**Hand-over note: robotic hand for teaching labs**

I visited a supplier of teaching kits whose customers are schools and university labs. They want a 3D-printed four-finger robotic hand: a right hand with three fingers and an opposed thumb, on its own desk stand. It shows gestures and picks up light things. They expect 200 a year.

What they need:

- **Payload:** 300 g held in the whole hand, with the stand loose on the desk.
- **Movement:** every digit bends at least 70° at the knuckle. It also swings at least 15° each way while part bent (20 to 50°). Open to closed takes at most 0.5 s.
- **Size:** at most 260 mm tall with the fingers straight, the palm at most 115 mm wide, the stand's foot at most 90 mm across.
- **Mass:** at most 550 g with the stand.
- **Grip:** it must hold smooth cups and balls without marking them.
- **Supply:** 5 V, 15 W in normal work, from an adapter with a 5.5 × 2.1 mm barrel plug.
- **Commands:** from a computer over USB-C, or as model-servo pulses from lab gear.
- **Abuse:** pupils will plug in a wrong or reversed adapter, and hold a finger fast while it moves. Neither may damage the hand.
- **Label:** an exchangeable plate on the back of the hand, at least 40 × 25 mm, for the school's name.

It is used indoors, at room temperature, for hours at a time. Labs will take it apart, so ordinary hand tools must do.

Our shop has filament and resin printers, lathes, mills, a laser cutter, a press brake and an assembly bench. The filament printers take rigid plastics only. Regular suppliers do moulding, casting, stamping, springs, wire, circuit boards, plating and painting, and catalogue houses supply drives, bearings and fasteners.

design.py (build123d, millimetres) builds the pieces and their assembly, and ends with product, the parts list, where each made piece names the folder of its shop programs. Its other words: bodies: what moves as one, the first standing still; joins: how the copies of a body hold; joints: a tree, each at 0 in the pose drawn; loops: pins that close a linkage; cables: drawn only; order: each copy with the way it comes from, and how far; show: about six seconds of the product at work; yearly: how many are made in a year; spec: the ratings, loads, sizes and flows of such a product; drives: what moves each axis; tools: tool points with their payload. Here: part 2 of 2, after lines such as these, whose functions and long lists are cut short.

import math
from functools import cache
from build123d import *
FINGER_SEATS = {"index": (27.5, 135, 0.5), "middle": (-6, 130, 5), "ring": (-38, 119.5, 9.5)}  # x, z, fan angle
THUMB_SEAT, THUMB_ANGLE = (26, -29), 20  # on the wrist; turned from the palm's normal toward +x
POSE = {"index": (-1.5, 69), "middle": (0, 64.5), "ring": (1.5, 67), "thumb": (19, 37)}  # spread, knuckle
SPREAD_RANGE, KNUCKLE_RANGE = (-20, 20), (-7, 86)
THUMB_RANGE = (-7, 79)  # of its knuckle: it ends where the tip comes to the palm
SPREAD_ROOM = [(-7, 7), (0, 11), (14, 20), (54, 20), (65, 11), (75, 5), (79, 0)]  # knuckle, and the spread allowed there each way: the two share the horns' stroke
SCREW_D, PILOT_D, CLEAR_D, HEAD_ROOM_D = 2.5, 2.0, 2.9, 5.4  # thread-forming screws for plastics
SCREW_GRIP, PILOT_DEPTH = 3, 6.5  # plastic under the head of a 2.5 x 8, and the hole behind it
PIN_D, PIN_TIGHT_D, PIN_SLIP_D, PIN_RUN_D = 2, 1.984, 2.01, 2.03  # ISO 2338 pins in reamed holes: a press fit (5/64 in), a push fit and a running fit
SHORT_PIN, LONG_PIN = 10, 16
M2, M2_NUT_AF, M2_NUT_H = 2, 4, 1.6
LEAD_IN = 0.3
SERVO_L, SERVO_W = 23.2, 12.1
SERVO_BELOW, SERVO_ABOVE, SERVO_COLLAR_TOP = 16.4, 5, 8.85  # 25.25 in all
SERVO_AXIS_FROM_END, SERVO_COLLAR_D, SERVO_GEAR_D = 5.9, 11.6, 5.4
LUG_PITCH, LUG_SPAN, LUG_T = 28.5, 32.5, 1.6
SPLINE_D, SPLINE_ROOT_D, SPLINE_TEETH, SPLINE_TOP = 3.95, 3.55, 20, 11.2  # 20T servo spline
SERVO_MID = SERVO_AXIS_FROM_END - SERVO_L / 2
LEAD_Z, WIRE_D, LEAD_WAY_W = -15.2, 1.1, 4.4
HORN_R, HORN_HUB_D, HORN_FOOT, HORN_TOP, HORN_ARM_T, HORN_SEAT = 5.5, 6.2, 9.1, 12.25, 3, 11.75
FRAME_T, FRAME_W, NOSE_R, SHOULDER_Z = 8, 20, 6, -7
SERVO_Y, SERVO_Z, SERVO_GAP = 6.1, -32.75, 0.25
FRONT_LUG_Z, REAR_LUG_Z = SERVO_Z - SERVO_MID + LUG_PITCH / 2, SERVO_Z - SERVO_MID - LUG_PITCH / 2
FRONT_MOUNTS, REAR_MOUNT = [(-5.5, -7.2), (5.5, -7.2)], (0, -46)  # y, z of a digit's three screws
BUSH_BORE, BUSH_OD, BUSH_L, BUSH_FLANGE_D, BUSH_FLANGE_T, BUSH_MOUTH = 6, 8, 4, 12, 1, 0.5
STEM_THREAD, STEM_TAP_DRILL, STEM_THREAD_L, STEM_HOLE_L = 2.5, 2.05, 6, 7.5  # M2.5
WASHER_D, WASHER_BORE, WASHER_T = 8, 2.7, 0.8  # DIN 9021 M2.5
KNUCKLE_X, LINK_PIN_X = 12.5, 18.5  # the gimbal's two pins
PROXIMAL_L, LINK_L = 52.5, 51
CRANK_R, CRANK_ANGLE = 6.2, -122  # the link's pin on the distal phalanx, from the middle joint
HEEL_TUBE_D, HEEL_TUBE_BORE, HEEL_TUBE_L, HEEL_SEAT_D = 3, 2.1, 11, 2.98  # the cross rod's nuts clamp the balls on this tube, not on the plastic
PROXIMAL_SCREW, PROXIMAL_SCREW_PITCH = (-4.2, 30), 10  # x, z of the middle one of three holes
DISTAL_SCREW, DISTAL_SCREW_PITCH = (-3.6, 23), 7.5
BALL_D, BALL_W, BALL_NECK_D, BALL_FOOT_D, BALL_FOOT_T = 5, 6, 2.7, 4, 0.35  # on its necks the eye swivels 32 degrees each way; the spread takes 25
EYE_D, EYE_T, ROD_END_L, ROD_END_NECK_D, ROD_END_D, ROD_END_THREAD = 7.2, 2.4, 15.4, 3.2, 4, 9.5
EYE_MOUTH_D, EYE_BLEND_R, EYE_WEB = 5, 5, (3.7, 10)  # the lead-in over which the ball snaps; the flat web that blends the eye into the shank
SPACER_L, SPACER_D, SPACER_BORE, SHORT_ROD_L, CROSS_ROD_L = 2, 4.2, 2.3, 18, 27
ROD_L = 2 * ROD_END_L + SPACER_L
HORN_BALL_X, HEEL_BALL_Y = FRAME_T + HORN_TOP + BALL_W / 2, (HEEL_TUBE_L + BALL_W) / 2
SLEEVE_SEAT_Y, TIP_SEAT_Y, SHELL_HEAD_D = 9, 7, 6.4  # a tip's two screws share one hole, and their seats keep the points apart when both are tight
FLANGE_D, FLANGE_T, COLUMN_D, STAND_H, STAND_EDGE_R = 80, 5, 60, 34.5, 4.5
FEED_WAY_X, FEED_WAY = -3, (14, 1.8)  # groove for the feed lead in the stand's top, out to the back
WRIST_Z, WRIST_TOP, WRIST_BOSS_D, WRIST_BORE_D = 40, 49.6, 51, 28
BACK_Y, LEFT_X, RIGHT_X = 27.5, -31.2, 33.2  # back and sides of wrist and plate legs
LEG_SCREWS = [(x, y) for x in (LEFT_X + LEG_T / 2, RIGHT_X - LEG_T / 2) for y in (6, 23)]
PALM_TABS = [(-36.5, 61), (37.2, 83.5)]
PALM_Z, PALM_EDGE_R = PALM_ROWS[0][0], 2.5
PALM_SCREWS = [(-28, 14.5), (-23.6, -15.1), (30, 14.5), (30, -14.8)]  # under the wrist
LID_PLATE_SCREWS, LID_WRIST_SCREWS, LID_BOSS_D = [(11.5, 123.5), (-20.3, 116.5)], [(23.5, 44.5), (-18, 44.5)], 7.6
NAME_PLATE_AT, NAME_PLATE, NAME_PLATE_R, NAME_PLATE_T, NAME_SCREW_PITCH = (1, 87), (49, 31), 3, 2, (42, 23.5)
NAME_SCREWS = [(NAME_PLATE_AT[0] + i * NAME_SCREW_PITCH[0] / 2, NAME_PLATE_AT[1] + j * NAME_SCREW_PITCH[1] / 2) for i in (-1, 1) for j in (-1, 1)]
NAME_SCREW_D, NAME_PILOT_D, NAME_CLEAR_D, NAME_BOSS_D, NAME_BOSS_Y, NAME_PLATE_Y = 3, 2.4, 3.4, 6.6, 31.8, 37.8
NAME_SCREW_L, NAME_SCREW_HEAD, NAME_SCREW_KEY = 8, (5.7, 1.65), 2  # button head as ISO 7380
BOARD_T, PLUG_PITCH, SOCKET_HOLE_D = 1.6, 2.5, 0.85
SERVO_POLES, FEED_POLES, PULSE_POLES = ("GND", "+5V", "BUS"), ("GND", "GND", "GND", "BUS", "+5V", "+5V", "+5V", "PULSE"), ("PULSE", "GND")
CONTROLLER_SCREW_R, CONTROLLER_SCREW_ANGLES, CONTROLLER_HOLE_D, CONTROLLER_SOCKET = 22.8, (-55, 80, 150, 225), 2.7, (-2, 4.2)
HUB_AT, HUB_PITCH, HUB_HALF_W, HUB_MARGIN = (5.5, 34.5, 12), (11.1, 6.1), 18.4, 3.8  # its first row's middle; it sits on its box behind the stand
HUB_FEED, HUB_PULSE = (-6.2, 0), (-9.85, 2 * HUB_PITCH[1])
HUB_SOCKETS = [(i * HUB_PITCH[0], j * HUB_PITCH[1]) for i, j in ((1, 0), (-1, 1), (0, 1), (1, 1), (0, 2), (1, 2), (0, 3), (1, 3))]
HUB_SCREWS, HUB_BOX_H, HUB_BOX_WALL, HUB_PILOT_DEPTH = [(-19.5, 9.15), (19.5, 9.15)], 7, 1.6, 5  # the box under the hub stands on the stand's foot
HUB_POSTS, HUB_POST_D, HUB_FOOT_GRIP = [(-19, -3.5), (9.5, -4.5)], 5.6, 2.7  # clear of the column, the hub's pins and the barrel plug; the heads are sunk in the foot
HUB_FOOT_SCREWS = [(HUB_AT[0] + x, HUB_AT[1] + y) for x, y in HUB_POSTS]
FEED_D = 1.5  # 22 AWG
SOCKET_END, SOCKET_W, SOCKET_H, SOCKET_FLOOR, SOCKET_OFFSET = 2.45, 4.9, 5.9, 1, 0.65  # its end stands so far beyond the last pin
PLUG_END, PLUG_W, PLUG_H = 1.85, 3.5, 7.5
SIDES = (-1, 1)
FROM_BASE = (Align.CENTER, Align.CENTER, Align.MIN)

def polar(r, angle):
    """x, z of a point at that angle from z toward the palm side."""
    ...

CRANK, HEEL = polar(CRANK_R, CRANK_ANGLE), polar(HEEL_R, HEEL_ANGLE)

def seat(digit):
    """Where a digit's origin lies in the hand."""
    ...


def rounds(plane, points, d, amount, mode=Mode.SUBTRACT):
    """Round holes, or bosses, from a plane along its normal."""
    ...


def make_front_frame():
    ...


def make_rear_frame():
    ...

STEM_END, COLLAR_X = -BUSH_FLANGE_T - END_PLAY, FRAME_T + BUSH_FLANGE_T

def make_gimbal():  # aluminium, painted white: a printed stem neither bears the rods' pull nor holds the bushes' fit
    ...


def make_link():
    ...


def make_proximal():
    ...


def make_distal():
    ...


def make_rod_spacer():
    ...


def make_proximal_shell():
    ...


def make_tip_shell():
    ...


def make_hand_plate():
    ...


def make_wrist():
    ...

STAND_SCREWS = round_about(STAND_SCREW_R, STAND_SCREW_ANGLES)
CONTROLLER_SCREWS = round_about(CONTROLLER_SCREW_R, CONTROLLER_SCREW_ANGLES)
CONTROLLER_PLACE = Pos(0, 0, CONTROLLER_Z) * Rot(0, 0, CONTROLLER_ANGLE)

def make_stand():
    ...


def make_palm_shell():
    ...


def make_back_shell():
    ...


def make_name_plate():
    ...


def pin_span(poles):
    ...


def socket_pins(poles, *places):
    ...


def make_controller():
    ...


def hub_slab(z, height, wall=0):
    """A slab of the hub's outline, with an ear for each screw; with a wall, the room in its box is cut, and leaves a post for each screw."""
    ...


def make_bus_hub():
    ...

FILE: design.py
def make_hub_box():  # closes off the hub's underside, where all its solder and fuses lie
    with BuildPart() as box:
        hub_slab(-HUB_BOX_H, HUB_BOX_H)
        hub_slab(HUB_BOX_WALL - HUB_BOX_H, HUB_BOX_H - HUB_BOX_WALL, HUB_BOX_WALL)
        rounds(Plane.XY, HUB_SCREWS, PILOT_D, -HUB_PILOT_DEPTH)
        rounds(Plane.XY.offset(-HUB_BOX_H), HUB_POSTS, HUB_POST_D, HUB_BOX_H, Mode.ADD)  # posts for the screws from the stand's foot
        rounds(Plane.XY.offset(-HUB_BOX_H), HUB_POSTS, PILOT_D, PILOT_DEPTH - 0.5)
    return box.part


# ---------------------------------------------------------------- bought pieces


def spline_section():
    step = 180 / SPLINE_TEETH
    return [polar((SPLINE_ROOT_D if k % 2 else SPLINE_D) / 2, -k * step) for k in range(2 * SPLINE_TEETH)]


def make_servo_case():
    with BuildPart() as case:
        with BuildSketch(Plane.XY.offset(-SERVO_BELOW)):
            with Locations((SERVO_MID, 0)):
                RectangleRounded(SERVO_L, SERVO_W, 0.6)
        extrude(amount=SERVO_BELOW + SERVO_ABOVE)
        for z in (-SERVO_BELOW + 3, -1.5):  # seams of the three-part case
            with BuildSketch(Plane.XY.offset(z)):
                with Locations((SERVO_MID, 0)):
                    Rectangle(SERVO_L + 1, SERVO_W + 1)
                    RectangleRounded(SERVO_L - 0.4, SERVO_W - 0.4, 0.4, mode=Mode.SUBTRACT)
            extrude(amount=0.25, mode=Mode.SUBTRACT)
        with BuildSketch():
            with Locations((SERVO_MID, 0)):
                RectangleRounded(LUG_SPAN, SERVO_W, 1)
                with GridLocations(LUG_PITCH, 0, 2, 1):
                    Circle(1.1, mode=Mode.SUBTRACT)
        extrude(amount=LUG_T)
        with BuildSketch(Plane.XY.offset(SERVO_ABOVE)):
            Circle(SERVO_COLLAR_D / 2)
            with Locations((-SERVO_COLLAR_D / 2 - 0.6, 0)):
                Circle(SERVO_GEAR_D / 2)
        extrude(amount=SERVO_COLLAR_TOP - SERVO_ABOVE)
        rounds(Plane.XY.offset(SERVO_COLLAR_TOP), [(0, 0)], SPLINE_D + 0.1, -5)
        with Locations((SERVO_AXIS_FROM_END, 0, LEAD_Z)):  # where the lead comes out
            Box(3, 3 * WIRE_D + 0.6, WIRE_D + 0.5, mode=Mode.SUBTRACT)
    return case.part


def make_servo_output():
    with BuildPart() as output:
        rounds(Plane.XY.offset(SERVO_COLLAR_TOP), [(0, 0)], SPLINE_D, -5, Mode.ADD)
        with BuildSketch(Plane.XY.offset(SERVO_COLLAR_TOP)):
            Polygon(*spline_section(), align=None)
        extrude(amount=SPLINE_TOP - SERVO_COLLAR_TOP)
        rounds(Plane.XY.offset(SPLINE_TOP), [(0, 0)], M2, -4.5)
    return output.part


def make_horn():
    with BuildPart() as horn:
        rounds(Plane.XY.offset(HORN_FOOT), [(0, 0)], HORN_HUB_D, HORN_TOP - HORN_FOOT, Mode.ADD)
        with BuildSketch(Plane.XY.offset(HORN_TOP)):
            with Locations((HORN_R / 2, 0)):
                SlotCenterToCenter(HORN_R, 4.4)
        extrude(amount=-HORN_ARM_T)
        with BuildSketch(Plane.XY.offset(HORN_FOOT)):
            Polygon(*spline_section(), align=None)
        extrude(amount=SPLINE_TOP - HORN_FOOT, mode=Mode.SUBTRACT)
        rounds(Plane.XY.offset(HORN_SEAT), [(0, 0)], 3.6, 2)
        rounds(Plane.XY.offset(HORN_FOOT), [(0, 0)], 2.2, 5)
        rounds(Plane.XY.offset(HORN_FOOT), [(HORN_R, 0)], M2, 5)
    return horn.part


def make_rod_end():
    """Its eye's axis is x, its shank runs along z."""
    with BuildPart() as end:
        with BuildSketch(Plane.YZ) as eye:
            Circle(EYE_D / 2)
            Rectangle(*EYE_WEB, align=(Align.CENTER, Align.MIN))
            fillet(eye.vertices().filter_by_position(Axis.Y, 1, EYE_D / 2), EYE_BLEND_R)
        extrude(amount=EYE_T / 2, both=True)
        fillet([e for e in end.edges() if abs(e.center().X) > EYE_T / 2 - 0.01 and e.center().Z < EYE_WEB[1] - 0.01], 0.7)
        with BuildSketch(Plane.XZ):
            Polygon((0, 2.9), (EYE_T / 2 - 0.1, 2.9), (ROD_END_NECK_D / 2, 5.5), (ROD_END_D / 2, 9), (ROD_END_D / 2, ROD_END_L), (0, ROD_END_L), align=None)
        revolve(axis=Axis.Z)
        Sphere(BALL_D / 2 + 0.01, rotation=(0, 90, 0), mode=Mode.SUBTRACT)
        with Locations(*[Pos(s * EYE_T / 2, 0, 0) * Rot(0, 90 * s, 0) for s in SIDES]):
            CounterSinkHole(M2 / 2, EYE_MOUTH_D / 2, EYE_T / 2, counter_sink_angle=90)
        rounds(Plane.XY.offset(ROD_END_L), [(0, 0)], M2, -ROD_END_THREAD)
    return end.part


def make_rod_ball():
    with BuildPart() as ball:
        Sphere(BALL_D / 2)
        Cylinder(BALL_NECK_D / 2, BALL_W)
        rounds(Plane.XY.offset(-BALL_W / 2), [(0, 0)], BALL_FOOT_D, BALL_FOOT_T, Mode.ADD)  # the foot that it is clamped on
        Hole(M2 / 2 + 0.05)
    return ball.part


def make_bush():
    with BuildPart() as bush:
        with Locations((0, 0, BUSH_FLANGE_T - BUSH_L)):
            Cylinder(BUSH_OD / 2, BUSH_L, align=FROM_BASE)
        chamfer(bush.edges().sort_by(Axis.Z)[0], LEAD_IN)
        Cylinder(BUSH_FLANGE_D / 2, BUSH_FLANGE_T, align=FROM_BASE)
        with Locations((0, 0, BUSH_FLANGE_T)):
            CounterSinkHole(BUSH_BORE / 2, BUSH_BORE / 2 + BUSH_MOUTH, counter_sink_angle=90)
    return bush.part


def make_heel_tube():
    with BuildPart() as tube:
        Cylinder(HEEL_TUBE_D / 2, HEEL_TUBE_L)
        Hole(HEEL_TUBE_BORE / 2)
    return tube.part


def make_washer():
    with BuildPart() as washer:
        Cylinder(WASHER_D / 2, WASHER_T, align=FROM_BASE)
        Hole(WASHER_BORE / 2)
    return washer.part


def pan_screw(d, length, head_d, head_h, tip_l, tip_d):
    with BuildPart() as screw:
        with BuildSketch(Plane.XZ):
            with BuildLine():
                side = Polyline((0.3 * head_d, head_h), (0, head_h), (0, -length), (tip_d / 2, -length), (d / 2, tip_l - length), (d / 2, 0), (head_d / 2, 0), (head_d / 2, head_h / 2))
                RadiusArc(side @ 1, side @ 0, -0.8 * head_h)
            make_face()
        revolve(axis=Axis.Z)
        with BuildSketch(Plane.XY.offset(head_h)):  # cross recess
            for angle in (0, 90):
                Rectangle(0.55 * head_d, 0.14 * head_d, rotation=angle)
        extrude(amount=-0.65 * head_h, mode=Mode.SUBTRACT)
    return screw.part


def tapping_screw(d, length):
    return pan_screw(d, length, 1.9 * d, 0.83 * d, 0.8 * d, 0.2 * d)


def machine_screw(d, length, head_d, head_h):
    return pan_screw(d, length, head_d, head_h, 0.12 * d, 0.75 * d)


def make_name_screw():
    (head_d, head_h), r = NAME_SCREW_HEAD, NAME_SCREW_D / 2
    with BuildPart() as screw:
        with BuildSketch(Plane.XZ):
            with BuildLine():
                side = Polyline((0.7 * NAME_SCREW_KEY, head_h), (0, head_h), (0, -NAME_SCREW_L), (0.2 * r, -NAME_SCREW_L), (r, 1.6 * r - NAME_SCREW_L), (r, 0), (head_d / 2, 0), (head_d / 2, 0.35))
                RadiusArc(side @ 1, side @ 0, -head_d / 2)
            make_face()
        revolve(axis=Axis.Z)
        with BuildSketch(Plane.XY.offset(head_h)):
            RegularPolygon(NAME_SCREW_KEY / 2, 6, major_radius=False)
        extrude(amount=-0.75 * head_h, mode=Mode.SUBTRACT)
    return screw.part


def make_nut():
    with BuildPart() as nut:
        with BuildSketch():
            RegularPolygon(M2_NUT_AF / 2, 6, major_radius=False)
            Circle(M2 / 2, mode=Mode.SUBTRACT)
        extrude(amount=M2_NUT_H)
        with BuildSketch(Plane.XZ):
            Polygon((0, 0), (2, 0), (2.4, 0.3), (2.4, M2_NUT_H - 0.3), (2, M2_NUT_H), (0, M2_NUT_H), align=None)
        revolve(axis=Axis.Z, mode=Mode.INTERSECT)
    return nut.part


def pin(length, way=1):
    """A dowel pin from z = 0 up, or a threaded rod from z = 0 down."""
    with BuildPart() as rod:
        with Locations((0, 0, way * length / 2)):
            Cylinder(PIN_D / 2, length)
        chamfer(rod.edges().filter_by(GeomType.CIRCLE), 0.2)
    return rod.part


def make_socket(poles):
    span = pin_span(poles)
    with BuildPart() as socket:
        Box(span + 2 * SOCKET_END, SOCKET_W, SOCKET_H, align=FROM_BASE)
        with Locations((0, 0, SOCKET_FLOOR)):
            Box(span + 2 * PLUG_END, PLUG_W, PLUG_H, align=FROM_BASE, mode=Mode.SUBTRACT)
            with Locations(*[(s * span / 2, SOCKET_W / 2, 0) for s in SIDES]):  # keyways
                Box(1.1, 2, SOCKET_H, align=FROM_BASE, mode=Mode.SUBTRACT)
        rounds(Plane.XY.offset(-3.5), socket_pins(poles, (0, 0)), 0.7, 8.3, Mode.ADD)
    return socket.part


def make_plug(poles):
    span = pin_span(poles)
    with BuildPart() as plug:
        with Locations((0, 0, SOCKET_FLOOR)):
            Box(span + 2 * PLUG_END, PLUG_W, PLUG_H, align=FROM_BASE)
            with Locations(*[(s * span / 2, PLUG_W / 2, 0) for s in SIDES]):  # keys
                Box(0.9, 1.2, PLUG_H, align=FROM_BASE)
        with Locations((0, 0, SOCKET_H + 1)):  # grip
            Box(span + 2 * SOCKET_END, PLUG_W, SOCKET_FLOOR + PLUG_H - SOCKET_H - 1, align=FROM_BASE)
        rounds(Plane.XY, socket_pins(poles, (0, 0)), 0.66, 5.2)
        rounds(Plane.XY.offset(SOCKET_FLOOR + PLUG_H), socket_pins(poles, (0, 0)), FEED_D + 0.3, -2)
    return plug.part


# ---------------------------------------------------------------- how a digit's pieces lie


def four_bar(knuckle):
    """The angles of the link and of the distal phalanx on the gimbal, for that angle of the knuckle."""
    cx, cz = polar(PROXIMAL_L, knuckle)
    cx += KNUCKLE_X - LINK_PIN_X
    reach = math.hypot(cx, cz)
    link = math.degrees(math.atan2(cx, cz) - math.acos((LINK_L**2 + reach**2 - CRANK_R**2) / (2 * LINK_L * reach)))
    dx, dz = polar(LINK_L, link)
    return link, math.degrees(math.atan2(dx - cx, dz - cz)) - CRANK_ANGLE


def horn_angle(side, ball):
    """How far the horn stands from straight outward, toward the finger, when its rod ends at that ball."""
    a, b, c = side * ball.Y - SERVO_Y, ball.Z - SERVO_Z, ball.X - HORN_BALL_X
    return math.degrees(math.atan2(b, a) - math.acos((a * a + b * b + c * c + HORN_R**2 - ROD_L**2) / (2 * HORN_R * math.hypot(a, b))))


class Digit:
    """The places of one digit's links in the hand; servo, horn, rod and heel ball for each side."""

    def __init__(self, name, spread, knuckle):
        self.name, self.spread, self.knuckle, self.seat = name, spread, knuckle, seat(name)
        link, distal = four_bar(knuckle)
        self.gimbal = self.seat * Rot(spread, 0, 0)
        self.proximal = self.gimbal * Pos(KNUCKLE_X, 0, 0) * Rot(0, knuckle, 0)
        self.link = self.gimbal * Pos(LINK_PIN_X, 0, 0) * Rot(0, link, 0)
        self.distal = self.proximal * Pos(0, 0, PROXIMAL_L) * Rot(0, distal - knuckle, 0)
        self.servo, self.horn, self.rod, self.heel = {}, {}, {}, {}
        for s in SIDES:
            self.servo[s] = self.seat * Pos(FRAME_T, s * SERVO_Y, SERVO_Z) * Rot(0, 90, 0)
            self.heel[s] = across(self.link, HEEL, s * HEEL_BALL_Y)
            self.horn[s] = self.servo[s] * Rot(0, 0, s * (90 + horn_angle(s, (self.seat.inverse() * self.heel[s]).position)))
            start = (self.horn[s] * Pos(HORN_R, 0, HORN_BALL_X - FRAME_T)).position
            along = (self.heel[s].position - start).normalized()
            up = Plane(self.seat).x_dir
            self.rod[s] = Plane(start, up - along * up.dot(along), along).location


def across(place, at, y):
    """At x, z and y on a link, with z pointing outward along its pins."""
    return place * Pos(at[0], y, at[1]) * Rot(math.copysign(90, -y), 0, 0)


def under(place, at, depth):
    """A screw that goes into a digit's seat from behind, its head that deep under it."""
    return place * Pos(-depth, *at) * Rot(0, -90, 0)


def from_below(points, z):
    return [Pos(x, y, z) * Rot(180, 0, 0) for x, y in points]


def from_behind(points, y):
    return [Pos(x, y, z) * Rot(-90, 0, 0) for x, z in points]


DIGITS = [Digit(name, *pose) for name, pose in POSE.items()]
PAIRS = [(d, s) for d in DIGITS for s in SIDES]
PULSE_PLACE, HUB_FEED_PLACE, *SOCKET_PLACES = [Pos(HUB_AT) * Pos(x, y, BOARD_T) for x, y in (HUB_PULSE, HUB_FEED, *HUB_SOCKETS)]
FEED_PLACES = [CONTROLLER_PLACE * Pos(*CONTROLLER_SOCKET, BOARD_T), HUB_FEED_PLACE]

if __name__ == "__main__":
    front_frame, rear_frame, gimbal, link, proximal, distal = make_front_frame(), make_rear_frame(), make_gimbal(), make_link(), make_proximal(), make_distal()
    proximal_shell, tip_shell, spacer = make_proximal_shell(), make_tip_shell(), make_rod_spacer()
    case, output, horn, rod_end, ball, bush, washer = make_servo_case(), make_servo_output(), make_horn(), make_rod_end(), make_rod_ball(), make_bush(), make_washer()
    screw_8, screw_6, servo_screw, name_screw = tapping_screw(SCREW_D, 8), tapping_screw(SCREW_D, 6), tapping_screw(2, 7), make_name_screw()
    horn_screw, ball_screw, gimbal_screw = machine_screw(M2, 4, 3.2, 1), machine_screw(M2, BALL_W + HORN_ARM_T, 4, 0.8), machine_screw(STEM_THREAD, 6, 5, 2.1)
    nut, heel_tube = make_nut(), make_heel_tube()
    socket, plug, feed_socket, feed_plug = make_socket(SERVO_POLES), make_plug(SERVO_POLES), make_socket(FEED_POLES), make_plug(FEED_POLES)
    short_pin, long_pin, short_rod, cross_rod = pin(SHORT_PIN), pin(LONG_PIN), pin(SHORT_ROD_L, -1), pin(CROSS_ROD_L, -1)
    assembly = Compound(children=[
        Location() * make_stand(),  # Stand-1
        Location() * make_wrist(),  # Wrist interface-1
        Location() * make_hand_plate(),  # Hand plate-1
        Location() * make_palm_shell(),  # Palm shell-1
        Location() * make_back_shell(),  # Back shell-1
        from_behind([NAME_PLATE_AT], NAME_PLATE_Y)[0] * make_name_plate(),  # Name plate-1
        CONTROLLER_PLACE * make_controller(),  # Controller board-1
        Pos(HUB_AT) * make_bus_hub(),  # Bus hub board-1
        Pos(HUB_AT) * make_hub_box(),  # Hub box-1
        *[place * socket for place in SOCKET_PLACES],  # Bus socket
        *[place * plug for place in SOCKET_PLACES],  # Bus plug
        *[place * feed_socket for place in FEED_PLACES],  # Feed socket
        *[place * feed_plug for place in FEED_PLACES],  # Feed plug
        PULSE_PLACE * make_socket(PULSE_POLES),  # Pulse socket-1
        *[d.seat * front_frame for d in DIGITS],  # Front frame
        *[d.seat * rear_frame for d in DIGITS],  # Rear frame
        *[d.seat * Pos(FRAME_T * (s > 0), 0, 0) * Rot(0, 90 * s, 0) * bush for d, s in PAIRS],  # Flanged bush
        *[d.servo[s] * case for d, s in PAIRS],  # Servo case
        *[d.horn[s] * output for d, s in PAIRS],  # Servo output
        *[d.seat * Pos(FRAME_T + LUG_T, s * SERVO_Y, z) * Rot(0, 90, 0) * servo_screw for d, s in PAIRS for z in (FRONT_LUG_Z, REAR_LUG_Z)],  # Servo screw
        *[d.horn[s] * horn for d, s in PAIRS],  # Horn
        *[d.horn[s] * Pos(0, 0, HORN_SEAT) * horn_screw for d, s in PAIRS],  # Horn screw
        *[d.horn[s] * Pos(HORN_R, 0, HORN_TOP + BALL_W) * ball_screw for d, s in PAIRS],  # Ball screw
        *[place * ball for d, s in PAIRS for place in (d.horn[s] * Pos(HORN_R, 0, HORN_TOP + BALL_W / 2), d.heel[s])],  # Rod end ball
        *[d.rod[s] * place * rod_end for d, s in PAIRS for place in (Location(), Pos(0, 0, ROD_L) * Rot(0, 0, 90) * Rot(180, 0, 0))],  # Rod end
        *[d.rod[s] * Pos(0, 0, (ROD_L + SHORT_ROD_L) / 2) * short_rod for d, s in PAIRS],  # Short rod
        *[d.rod[s] * Pos(0, 0, ROD_END_L) * spacer for d, s in PAIRS],  # Rod spacer
        *[d.gimbal * gimbal for d in DIGITS],  # Gimbal
        *[under(d.gimbal, (0, 0), -STEM_END) * washer for d in DIGITS],  # Gimbal washer
        *[under(d.gimbal, (0, 0), WASHER_T - STEM_END) * gimbal_screw for d in DIGITS],  # Gimbal screw
        *[d.link * link for d in DIGITS],  # Link
        *[across(d.link, HEEL, 0) * heel_tube for d in DIGITS],  # Heel tube
        *[across(d.link, HEEL, CROSS_ROD_L / 2) * cross_rod for d in DIGITS],  # Cross rod
        *[d.heel[s] * Pos(0, 0, BALL_W / 2) * nut for d, s in PAIRS],  # Cross rod nut
        *[d.proximal * proximal for d in DIGITS],  # Proximal phalanx
        *[d.distal * distal for d in DIGITS],  # Distal phalanx
        *[across(d.proximal, (0, z), LONG_PIN / 2) * Pos(0, 0, -LONG_PIN) * long_pin for d in DIGITS for z in (0, PROXIMAL_L)],  # Phalanx pin
        *[across(d.link, (0, z), SHORT_PIN / 2) * Pos(0, 0, -SHORT_PIN) * short_pin for d in DIGITS for z in (0, LINK_L)],  # Link pin
        *[d.proximal * proximal_shell for d in DIGITS],  # Finger shell
        *[d.distal * tip_shell for d in DIGITS],  # Fingertip shell
        *[across(d.proximal, PROXIMAL_SCREW, s * SLEEVE_SEAT_Y) * screw_6 for d, s in PAIRS],  # Finger shell screw
        *[across(d.distal, DISTAL_SCREW, s * TIP_SEAT_Y) * screw_6 for d, s in PAIRS],  # Fingertip screw
        *[under(d.seat, at, SCREW_GRIP) * screw_8 for d in DIGITS for at in (*FRONT_MOUNTS, REAR_MOUNT)],  # Digit screw
        *[place * screw_8 for place in from_below(LEG_SCREWS, WRIST_TOP - SCREW_GRIP)],  # Wrist screw
        *[place * screw_8 for place in from_below(PALM_SCREWS, PALM_Z) + from_behind(PALM_TABS, BACK_Y)],  # Palm screw
        *[place * screw_8 for place in from_behind(LID_PLATE_SCREWS + LID_WRIST_SCREWS, BACK_Y + SCREW_GRIP)],  # Back shell screw
        *[place * name_screw for place in from_behind(NAME_SCREWS, NAME_PLATE_Y + NAME_PLATE_T)],  # Name plate screw
        *[place * screw_8 for place in from_below(STAND_SCREWS, STAND_H - SCREW_GRIP)],  # Stand screw
        *[CONTROLLER_PLACE * place * screw_8 for place in from_below(CONTROLLER_SCREWS, 0)],  # Controller screw
        *[Pos(HUB_AT) * Pos(x, y, BOARD_T) * screw_6 for x, y in HUB_SCREWS],  # Hub box screw
        *[place * screw_8 for place in from_below(HUB_FOOT_SCREWS, FLANGE_T - HUB_FOOT_GRIP)],  # Hub foot screw
    ])


# ---------------------------------------------------------------- the product


def xyz(v):
    return [round(c, 4) for c in v]


def way(place, *direction):
    return xyz((place * Pos(*direction)).position - place.position)


def copies(piece, *numbers):
    return [f"{piece}-{n}" for n in numbers]


def run(first, count):
    return range(first, first + count)


def put(names, direction=None, travel=30):
    return {"put": names, "from": direction, "travel": travel} if direction else {"put": names}


def group(name, *steps):
    return {"group": name, "steps": list(steps)}


UP, DOWN, BEHIND, FRONT = [0, 0, 1], [0, 0, -1], [0, 1, 0], [0, -1, 0]

# Two servos pull one digit through their horns. On this hand's 5 V each stalls at 0.185 N m, bears a third of that lasting, and runs free at 500 deg/s.
# Toward a horn's dead points its rod would pull with up to 103 N; there the controller lowers that servo's torque limit and keeps the pull to 34 N.
# Pins and ball ends pass on 80%: that gives 2.2 N at a straight digit's pad and about 4 N at 65 degrees of knuckle.
# Opposed, the rods cock the link's first eye with 460 N mm at the most: 34 MPa on the bore's edges in a stall, where printed PLA yields near 50.
SERVO_RATED, SERVO_SPEED, EFFICIENCY = 0.062, 500, 0.8
ROD_PULL, ROD_ARMS = 34, {"spread": 7.9, "knuckle": 3.28}  # N, and the least arm of a rod on each joint in its range: they set the drives' peaks
LEVERS = {"spread": (1.54, 1.55), "knuckle": (1.02, 1.2)}  # degrees of the horns for one of the joint: the least in its range, and in its middle
MID_KNUCKLE = 34  # the spread is listed with the range that it has where the horns stand straight out


def within_limits(name, spread, knuckle):
    """A command as the controller lets it pass. It takes joint angles only, by USB or by pulse, limits them so, and then works out both
    horns' angles; no servo is commanded alone. A rod's eye would meet its ball's foot at 27 degrees of spread, the phalanx its frame at -10 of knuckle."""
    low, high = THUMB_RANGE if name == "thumb" else KNUCKLE_RANGE
    knuckle = min(max(knuckle, low), high)
    room = next((a + (b - a) * (knuckle - start) / (end - start) for (start, a), (end, b) in zip(SPREAD_ROOM, SPREAD_ROOM[1:]) if knuckle <= end), 0)
    return min(max(spread, -room), room), knuckle


bodies, joins, joints, loops, drives, tools, digit_steps = {"palm": ["Stand-1"]}, [], [], [], [], [], []
for n, d in enumerate(DIGITS, 1):
    name, pair = d.name, {-1: 2 * n - 1, 1: 2 * n}
    one, two = lambda *pieces: [f"{p}-{n}" for p in pieces], lambda piece: copies(piece, *pair.values())
    (knuckle_pin, middle_pin), (heel_pin, crank_pin) = two("Phalanx pin"), two("Link pin")
    palm_side, pins = way(d.seat, 1, 0, 0), {s: way(d.gimbal, 0, s, 0) for s in SIDES}
    back_side, outward = way(d.seat, -1, 0, 0), way(d.proximal, 0, 0, 1)

    bodies[f"{name} gimbal"] = [*one("Gimbal", "Gimbal washer", "Gimbal screw"), heel_pin, knuckle_pin]
    bodies[f"{name} proximal"] = [*one("Proximal phalanx", "Finger shell"), *two("Finger shell screw")]
    bodies[f"{name} distal"] = [*one("Distal phalanx", "Fingertip shell"), *two("Fingertip screw"), crank_pin, middle_pin]
    bodies[f"{name} link"] = [*one("Link", "Heel tube", "Cross rod"), *two("Cross rod nut"), *copies("Rod end ball", 2 * pair[-1], 2 * pair[1])]
    joins += [[pin_name, f"{piece}-{n}", "press"] for pin_name, piece in ((heel_pin, "Gimbal"), (knuckle_pin, "Gimbal"), (middle_pin, "Distal phalanx"), (crank_pin, "Distal phalanx"))]
    joins += [[bush_name, f"Front frame-{n}", "press"] for bush_name in two("Flanged bush")] + [[*one("Heel tube", "Link"), "press"]]
    # No joint has a stop: the controller holds the ranges, by within_limits(). A knuckle has its whole range with the digit not spread, and the thumb with the fingers out of its way
    straight = {f"{finger} knuckle": -POSE[finger][1] for finger in ("index", "middle") if name == "thumb"}
    joints += [
        {"name": f"{name} spread", "type": "hinge", "on": "palm", "moves": f"{name} gimbal", "at": xyz((d.seat * Pos(FRAME_T / 2, 0, 0)).position), "axis": palm_side,
         "range": [a - d.spread for a in SPREAD_RANGE], "after": {f"{name} knuckle": MID_KNUCKLE - d.knuckle}},
        {"name": f"{name} knuckle", "type": "hinge", "on": f"{name} gimbal", "moves": f"{name} proximal", "at": xyz(d.proximal.position), "axis": pins[1],
         "range": [a - d.knuckle for a in (THUMB_RANGE if name == "thumb" else KNUCKLE_RANGE)], **({"after": {f"{name} spread": -d.spread, **straight}} if d.spread else {})},
        {"name": f"{name} middle joint", "type": "hinge", "on": f"{name} proximal", "moves": f"{name} distal", "at": xyz(d.distal.position), "axis": pins[1]},
        {"name": f"{name} link pin", "type": "hinge", "on": f"{name} gimbal", "moves": f"{name} link", "at": xyz(d.link.position), "axis": pins[1]},
    ]
    loops.append({"between": [f"{name} link", f"{name} distal"], "at": xyz((d.link * Pos(0, 0, LINK_L)).position), "axis": pins[1]})
    for (s, k), axis, other in zip(pair.items(), LEVERS, list(LEVERS)[::-1]):
        bodies[f"horn {k}"] = [f"{piece}-{k}" for piece in ("Servo output", "Horn", "Horn screw", "Ball screw")] + [f"Rod end ball-{2 * k - 1}"]
        bodies[f"rod {k}"] = [*copies("Rod end", 2 * k - 1, 2 * k), f"Short rod-{k}", f"Rod spacer-{k}"]
        joints += [
            {"name": f"servo {k}", "type": "hinge", "on": "palm", "moves": f"horn {k}", "at": xyz((d.servo[s] * Pos(0, 0, SERVO_COLLAR_TOP - 2)).position), "axis": palm_side},
            {"name": f"rod {k} ball", "type": "ball", "on": f"horn {k}", "moves": f"rod {k}", "at": xyz(d.rod[s].position), "axis": palm_side},
        ]
        loops.append({"type": "ball", "between": [f"rod {k}", f"{name} link"], "at": xyz(d.heel[s].position)})
        # Both servos drive both axes, together for the knuckle and against each other for the spread; each is listed under one, with the pair's torque
        least, middle = LEVERS[axis]
        drives.append({"joint": f"{name} {axis}", "with": f"{name} {other}", "by": [f"Servo case-{k}", f"Servo output-{k}"],
                       "rated": round(2 * SERVO_RATED * least * EFFICIENCY, 3), "peak": round(2 * ROD_PULL * ROD_ARMS[axis] * EFFICIENCY / 1000, 2), "speed": round(SERVO_SPEED / middle - 5, -1)})
        digit_steps.append(group(
            f"ball rod {k}",
            put([f"Rod end-{2 * k - 1}", f"Rod end ball-{2 * k - 1}"]),
            put([f"Short rod-{k}"], way(d.rod[s], 0, 0, 1)), put([f"Rod spacer-{k}"], way(d.rod[s], 0, 0, 1)),
            put([f"Rod end-{2 * k}", f"Rod end ball-{2 * k}"], way(d.rod[s], 0, 0, 1)),
            put([f"Horn-{k}"], back_side), put([f"Ball screw-{k}"], palm_side)))
    tools.append({"on": f"Fingertip shell-{n}", "at": xyz((d.distal * Pos(4, 0, 30)).position), "payload_kg": 0.3 / len(DIGITS)})  # the hand's 300 g, shared evenly by its digits

    both_sides = lambda piece: [put([f"{piece}-{k}"], pins[s], 10) for s, k in pair.items()]
    block = [
        put(one("Front frame")), put([f"Flanged bush-{pair[-1]}"], back_side), put([f"Flanged bush-{pair[1]}"], palm_side),
        *(put([f"Servo case-{k}", f"Servo output-{k}"], palm_side) for k in pair.values()),
        put(copies("Servo screw", 4 * n - 3, 4 * n - 1), palm_side), put(one("Rear frame"), back_side), put(copies("Servo screw", 4 * n - 2, 4 * n), palm_side)]
    sleeve = [put(one("Proximal phalanx")), put(one("Finger shell"), outward, 60), *both_sides("Finger shell screw")]
    tip = [put(one("Distal phalanx"), outward), put([crank_pin], pins[1]), put([middle_pin], pins[1]), put(one("Fingertip shell"), way(d.distal, 0, 0, 1), 45), *both_sides("Fingertip screw")]
    retain = [put(one("Gimbal washer"), back_side), put(one("Gimbal screw"), back_side)]
    rods = [*(put([f"@ball rod {k}"], palm_side, 40) for k in pair.values()), put(two("Horn screw"), palm_side)]
    cross = [put(one("Cross rod"), pins[1]), *(put([f"Cross rod nut-{k}"], pins[s], 3) for s, k in pair.items())]
    along_link = {s: way(d.link, 0, 0, s) for s in SIDES}
    digit_steps.append(group(f"{name} link", put(one("Link")), put(one("Heel tube"), pins[1])))
    if name == "thumb":  # its phalanges are pinned on after the palm shell, through the shell's hole
        digit_steps += [
            group("thumb phalanges", *sleeve, put(["@thumb link"], along_link[-1], 65), *tip),
            group("thumb base", *block, put(one("Gimbal"), palm_side), *retain, *rods)]
        thumb_steps = [put(["@thumb phalanges"], outward), put([heel_pin], pins[1], 15), put([knuckle_pin], pins[1], 20), *cross]
    else:
        digit_steps += [
            group(f"{name} gimbal and link", put(one("Gimbal")), put([f"@{name} link"], along_link[1]), put([heel_pin], pins[1])),
            group(f"{name} phalanges", *sleeve, put([f"@{name} gimbal and link"], along_link[-1], 65), put([knuckle_pin], pins[1]), *tip),
            group(f"{name} digit", *block, put([f"@{name} phalanges"], palm_side), *retain, *rods, *cross)]

BUS_SOCKETS, BUS_PLUGS = (copies(piece, *run(1, len(HUB_SOCKETS))) for piece in ("Bus socket", "Bus plug"))
joins += [[name, "Bus hub board-1", "solder"] for name in (*BUS_SOCKETS, "Feed socket-2", "Pulse socket-1")] + [["Feed socket-1", "Controller board-1", "solder"]]
joins += [[*pair, "press"] for pair in zip(BUS_PLUGS + copies("Feed plug", 1, 2), BUS_SOCKETS + copies("Feed socket", 1, 2))]  # a friction lock that a hand undoes

order = [
    *digit_steps,
    group("plate and fingers", put(["Hand plate-1"]), *(put([f"@{name} digit"], FRONT) for name in FINGER_SEATS), put(copies("Digit screw", *run(1, 9)), BEHIND)),
    group("hand",
          put(["Wrist interface-1"]), put(["@thumb base"], UP), put(copies("Digit screw", *run(10, 3)), DOWN),
          put(["@plate and fingers"], UP, 40), put(copies("Wrist screw", *run(1, 4)), DOWN),
          {"put": ["Palm shell-1"], "path": [[0, -34, 0], [0, 0, -110]]}, put(copies("Palm screw", *run(1, 4)), DOWN), put(copies("Palm screw", 5, 6), BEHIND),
          *thumb_steps,
          put(["Back shell-1"], BEHIND), put(copies("Back shell screw", *run(1, 4)), BEHIND), put(["Name plate-1"], BEHIND), put(copies("Name plate screw", *run(1, 4)), BEHIND)),
    group("controller", put(["Controller board-1"]), put(["Feed socket-1"], UP)),
    group("bus hub", put(["Bus hub board-1"]), put([*BUS_SOCKETS, "Feed socket-2", "Pulse socket-1"], UP),
          put(["Hub box-1"], DOWN), put(copies("Hub box screw", *run(1, len(HUB_SCREWS))), UP), put([*BUS_PLUGS, "Feed plug-2"], UP)),
    put(["Stand-1"]), put(["@controller"], DOWN), put(copies("Controller screw", *run(1, 4)), DOWN),
    put(["Feed plug-1"], UP),  # and its lead is laid in the groove
    put(["@hand"], UP), put(copies("Stand screw", *run(1, len(STAND_SCREWS))), DOWN, 40),
    put(["@bus hub"], BEHIND),  # the plugs are crimped to their leads and go in one by one
    put(copies("Hub foot screw", *run(1, len(HUB_FOOT_SCREWS))), DOWN),
]


def in_plug(place, k, rise=0):
    """Where the wire that lies k poles from a plug's middle ends in it."""
    return xyz((place * Pos(k * PLUG_PITCH, -SOCKET_OFFSET, SOCKET_FLOOR + PLUG_H - 1.5 + rise)).position)


def lead(start, route, place, poles=SERVO_POLES, d=WIRE_D, straight=2.5):
    """A flat lead from the wire ends at start, along the route, and straight down into the plug at that place."""
    wires = []
    for i, pole in enumerate(poles):
        k = i - (len(poles) - 1) / 2
        points = [*start(k), *((xyz(Vector(at) + Vector(k * (d + 0.05), 0, 0)), heading) for at, heading in route), (in_plug(place, k, straight), DOWN), (in_plug(place, k), DOWN)]
        wires.append({"d": d, "finish": "black plastic" if pole in ("GND", "+5V") else "white plastic", "through": [["palm", at, heading] for at, heading in points]})
    return wires


def from_servo(place, *steps):
    """The wires leave the case's end; each step is how far they have run from it, and how far they have risen."""
    hand = math.copysign(1, way(place, 0, 1, 0)[0])
    return lambda k: [(xyz((place * Pos(SERVO_AXIS_FROM_END + step, hand * k * (WIRE_D + 0.05), LEAD_Z + rise)).position), way(place, 1, 0, 0)) for step, rise in ((-1.2, 0), *steps)]


def from_controller(k):
    """Up through the stand's roof, and over into its groove."""
    return [*((in_plug(FEED_PLACES[0], k, rise), UP) for rise in (0, 9.5)), (xyz((FEED_WAY_X + k * (FEED_D + 0.05), 9.5 + 0.6 * k, FEED_Z)), BEHIND)]


FEED_Z = STAND_H - FEED_WAY[1] / 2
LEAD_COLUMNS, LEAD_LAYERS = (-11.5, 6.5, 13.5), (29.4, 30.6, 31.8)  # x, y: the leads lie in three columns and three layers behind the wrist


def way_out(column, layer):
    """Down through the opening in the back shell, and out to the hub."""
    return (LEAD_COLUMNS[column], LEAD_LAYERS[layer] + 0.2, PALM_Z - 0.5), [0, 0.3, -1]


# Supply, servo rail: 5 V from an 8 A adapter on the barrel jack in the stand (CUI PJ-063AH, made for 8 A), through an 8 A fuse and two MOSFETs that stay shut to an adapter
# that is reversed or over 5.7 V. Eight servos take 1.2 A running free, 2.4 A at work and 6.8 A stalled.
# Supply, logic rail: 3.3 V, 30 mA, from a regulator that is fed through one low-leakage diode from the servo rail and through another from USB, so that a sagging
# servo rail resets nothing. USB-C carries the commands, and no motor current; its VBUS is bled and sensed. Pulse-width commands come in at the hub's two-pole socket.
# The feed lead takes 5 V and ground (each on three 22 AWG wires and three 3 A contacts), the 1 Mbaud half-duplex bus and the pulse line from the controller to the hub.
# From there one lead runs to each servo, behind a resettable 1.1 A fuse of its own (1, 2 index; 3, 4 middle; 5, 6 ring; 7, 8 thumb: 0.85 A stalled), whose own board drives its motor, reads its
# potentiometer, and is set to let go at 65 C. There are no brakes and no stop button: pulling the barrel plug cuts the drives.
cables = lead(from_controller, [((FEED_WAY_X, COLUMN_D / 2 - 1.5, FEED_Z), BEHIND)], FEED_PLACES[1], FEED_POLES, FEED_D, 7.5)
for column, (d, sockets) in enumerate(zip(DIGITS[2::-1], ((1, 6), (4, 7), (3, 5)))):
    for layer, (s, socket_number) in enumerate(zip(SIDES, sockets), 1):
        behind_wrist = (LEAD_COLUMNS[column], LEAD_LAYERS[layer], WRIST_TOP - 3), DOWN
        cables += lead(from_servo(d.servo[s], (5, 0)), [behind_wrist, way_out(column, layer)], SOCKET_PLACES[socket_number])
for column, s, socket_number in ((1, 1, 2), (2, -1, 0)):
    servo = DIGITS[3].servo[s]
    reach = (BACK_Y - 2.8 - servo.position.Y) / math.cos(math.radians(THUMB_ANGLE)) - SERVO_AXIS_FROM_END
    x, rise = (servo * Pos(SERVO_AXIS_FROM_END + reach, 0, 0)).position.X - 0.5, -LEAD_Z - FRAME_T - 1.3
    cables += lead(from_servo(servo, (0.3, 0), (8.5, rise), (reach, rise + 1.3)), [((x, LEAD_LAYERS[0], WRIST_TOP - 4.5), DOWN), way_out(column, 0)], SOCKET_PLACES[socket_number])


def gesture(seconds, **angles):
    return {"move": {f"{name} {axis}": angle - drawn for name in angles for axis, angle, drawn in zip(LEVERS, within_limits(name, *angles[name]), POSE[name])}, "seconds": seconds}


SERVO = "Feetech SCS0009 serial bus servo, 4 to 7.4 V, metal gears 416:1, potentiometer, 0.226 N m and 600 deg/s at 6 V"
ROD_END = "M2 ball rod end, 19 long, plastic eye with brass ball"
printed = lambda folder, material="PLA", finish="#f1efe6 plastic": {"folder": folder, "material": material, "finish": finish}
screw = lambda name: {"bought": name, "finish": "zinc steel"}
small_screw = lambda name, length, grams: {**screw(name), "material": "steel", "grams": grams, "threads": [{"male": True, "d": M2, "pitch": 0.4, "from": [0, 0, 0], "to": [0, 0, -length]}]}
connector = lambda name, poles: {"bought": f"{name}, {len(poles)} poles, 2.5 pitch, 3 A a pole", "material": "PA6", "finish": "white plastic", "grams": len(poles) / 10}

product = {
    "name": "Four-finger robot hand on a desk stand",
    "yearly": 200,
    "pieces": {
        "Stand": printed("stand"),
        # What carries or lies close round the servos is PETG, which bears their heat
        "Wrist interface": printed("wrist", "PETG"),
        "Hand plate": printed("hand_plate", "PETG"),
        "Front frame": printed("front_frame", "PETG"),
        "Rear frame": printed("rear_frame", "PETG"),
        "Palm shell": printed("palm_shell", "PETG", "white plastic"),
        "Back shell": printed("back_shell", "PETG", "white plastic"),
        "Gimbal": {"folder": "gimbal", "material": "aluminium 6061-T6", "finish": "#f1efe6 paint"},
        "Link": printed("link"),
        "Proximal phalanx": printed("proximal"),
        "Distal phalanx": printed("distal"),
        "Rod spacer": printed("rod_spacer"),
        # The digits' shells grip, and are TPU 83 A; moulded, since the printer takes no soft filament
        "Finger shell": {"folder": "proximal_shell", "material": "TPU", "finish": "white plastic"},
        "Fingertip shell": {"folder": "tip_shell", "material": "TPU", "finish": "white plastic"},
        "Name plate": {"folder": "name_plate", "material": "acrylic", "finish": "clear"},
        "Controller board": {"folder": "controller", "material": "FR4", "finish": "green"},
        "Bus hub board": {"folder": "bus_hub", "material": "FR4", "finish": "green"},
        "Hub box": printed("hub_box", "PETG"),  # it bears the fuses' heat
        "Bus socket": connector("Molex 5267-03A socket", SERVO_POLES),
        "Bus plug": connector("Molex 5264-03 keyed plug", SERVO_POLES),
        "Feed socket": connector("Molex 5267-08A socket", FEED_POLES),
        "Feed plug": connector("Molex 5264-08 keyed plug", FEED_POLES),
        "Pulse socket": connector("Molex 5267-02A socket", PULSE_POLES),
        "Servo case": {"bought": SERVO, "material": "PA6-GF30", "finish": "black plastic", "grams": 12.5},
        "Servo output": {"bought": SERVO, "material": "brass", "finish": "brass", "grams": 0.7,
                         "threads": [{"male": False, "d": M2, "pitch": 0.4, "from": [0, 0, SPLINE_TOP], "to": [0, 0, SPLINE_TOP - 4.5]}]},
        "Horn": {"bought": "aluminium servo horn 20T, one arm, tapped M2 at 5.5", "material": "aluminium 6061-T6", "finish": "aluminium", "grams": 0.3,
                 "threads": [{"male": False, "d": M2, "pitch": 0.4, "from": [HORN_R, 0, HORN_TOP], "to": [HORN_R, 0, HORN_TOP - HORN_ARM_T]}]},
        "Rod end": {"bought": ROD_END, "material": "PA6", "finish": "black plastic", "grams": 0.2,
                    "threads": [{"male": False, "d": M2, "pitch": 0.4, "from": [0, 0, ROD_END_L], "to": [0, 0, ROD_END_L - ROD_END_THREAD]}]},
        "Rod end ball": {"bought": ROD_END, "material": "brass", "finish": "brass", "grams": 0.4},
        "Flanged bush": {"bought": "flanged plain bush 6 x 8 x 4, flange 12, plastic", "material": "filled pa6 with solid lubricant", "finish": "black plastic", "grams": 0.22},
        "Heel tube": {"bought": "brass spacer tube 3 x 2.1 x 11", "material": "brass", "finish": "brass", "grams": 0.34},
        "Gimbal washer": {"bought": "large washer DIN 9021 M2.5, 8 x 0.8", "material": "steel", "finish": "zinc steel", "grams": 0.28},
        "Phalanx pin": {"bought": "ISO2338 2x16", "finish": "stainless steel"},
        "Link pin": {"bought": "ISO2338 2x10", "finish": "stainless steel"},
        "Short rod": screw("ROD M2x18"),
        "Cross rod": screw("ROD M2x27"),
        # The machine screws and nuts take a drop of thread lock, and 0.15 N m
        "Horn screw": small_screw("servo horn screw M2x4, small low head, cross recess", 4, 0.13),
        "Ball screw": small_screw("wafer head screw M2x9, head 4 x 0.8, cross recess", 9, 0.24),
        "Gimbal screw": screw("ISO7045 M2.5x6"),
        "Cross rod nut": screw("ISO4032 M2"),
        "Servo screw": screw("TAPPING 2x7"),
        "Name plate screw": {**screw("button head screw for plastics 3x8, hex socket 2"), "material": "steel", "grams": 0.55,
                             "threads": [{"male": True, "d": NAME_SCREW_D, "pitch": -1.35, "from": [0, 0, 0], "to": [0, 0, -NAME_SCREW_L]}]},
        **{name: screw("TAPPING 2.5x6") for name in ("Finger shell screw", "Fingertip screw", "Hub box screw")},
        **{name: screw("TAPPING 2.5x8") for name in ("Digit screw", "Wrist screw", "Palm screw", "Back shell screw", "Stand screw", "Controller screw", "Hub foot screw")},
    },
    "bodies": bodies,
    "joins": joins,
    "joints": joints,
    "loops": loops,
    "drives": drives,
    "tools": tools,
    "cables": cables,
    "order": order,
    "show": [
        gesture(1.1, index=(0, 0), middle=(0, 0), ring=(0, 0), thumb=(0, 0)),  # open
        gesture(0.6, index=(-12, 8), middle=(0, 8), ring=(12, 8), thumb=(12, 8)),  # spread
        gesture(0.6, index=(15, 25), middle=(15, 25), ring=(15, 25), thumb=(-15, 25)),  # wag
        gesture(0.6, index=(-15, 25), middle=(-15, 25), ring=(-15, 25), thumb=(15, 25)),
        gesture(1.0, index=(-1.5, 74), middle=(0, 10), ring=(10, 5), thumb=(0, 38.5)),  # pinch
        gesture(0.6, index=(-10, 0), middle=(5, 0), ring=(0, 45), thumb=(0, 38.5)),
        gesture(0.6, index=(-10, 0), middle=(5, 0), ring=(0, 84), thumb=(0, 72)),  # victory
        gesture(0.5, index=(0, 20), middle=(0, 20), ring=(0, 70), thumb=(19, 37)),
        gesture(0.7, **POSE),
    ],
    "spec": {"grams": 469, "volts": 5, "watts": 15},
}
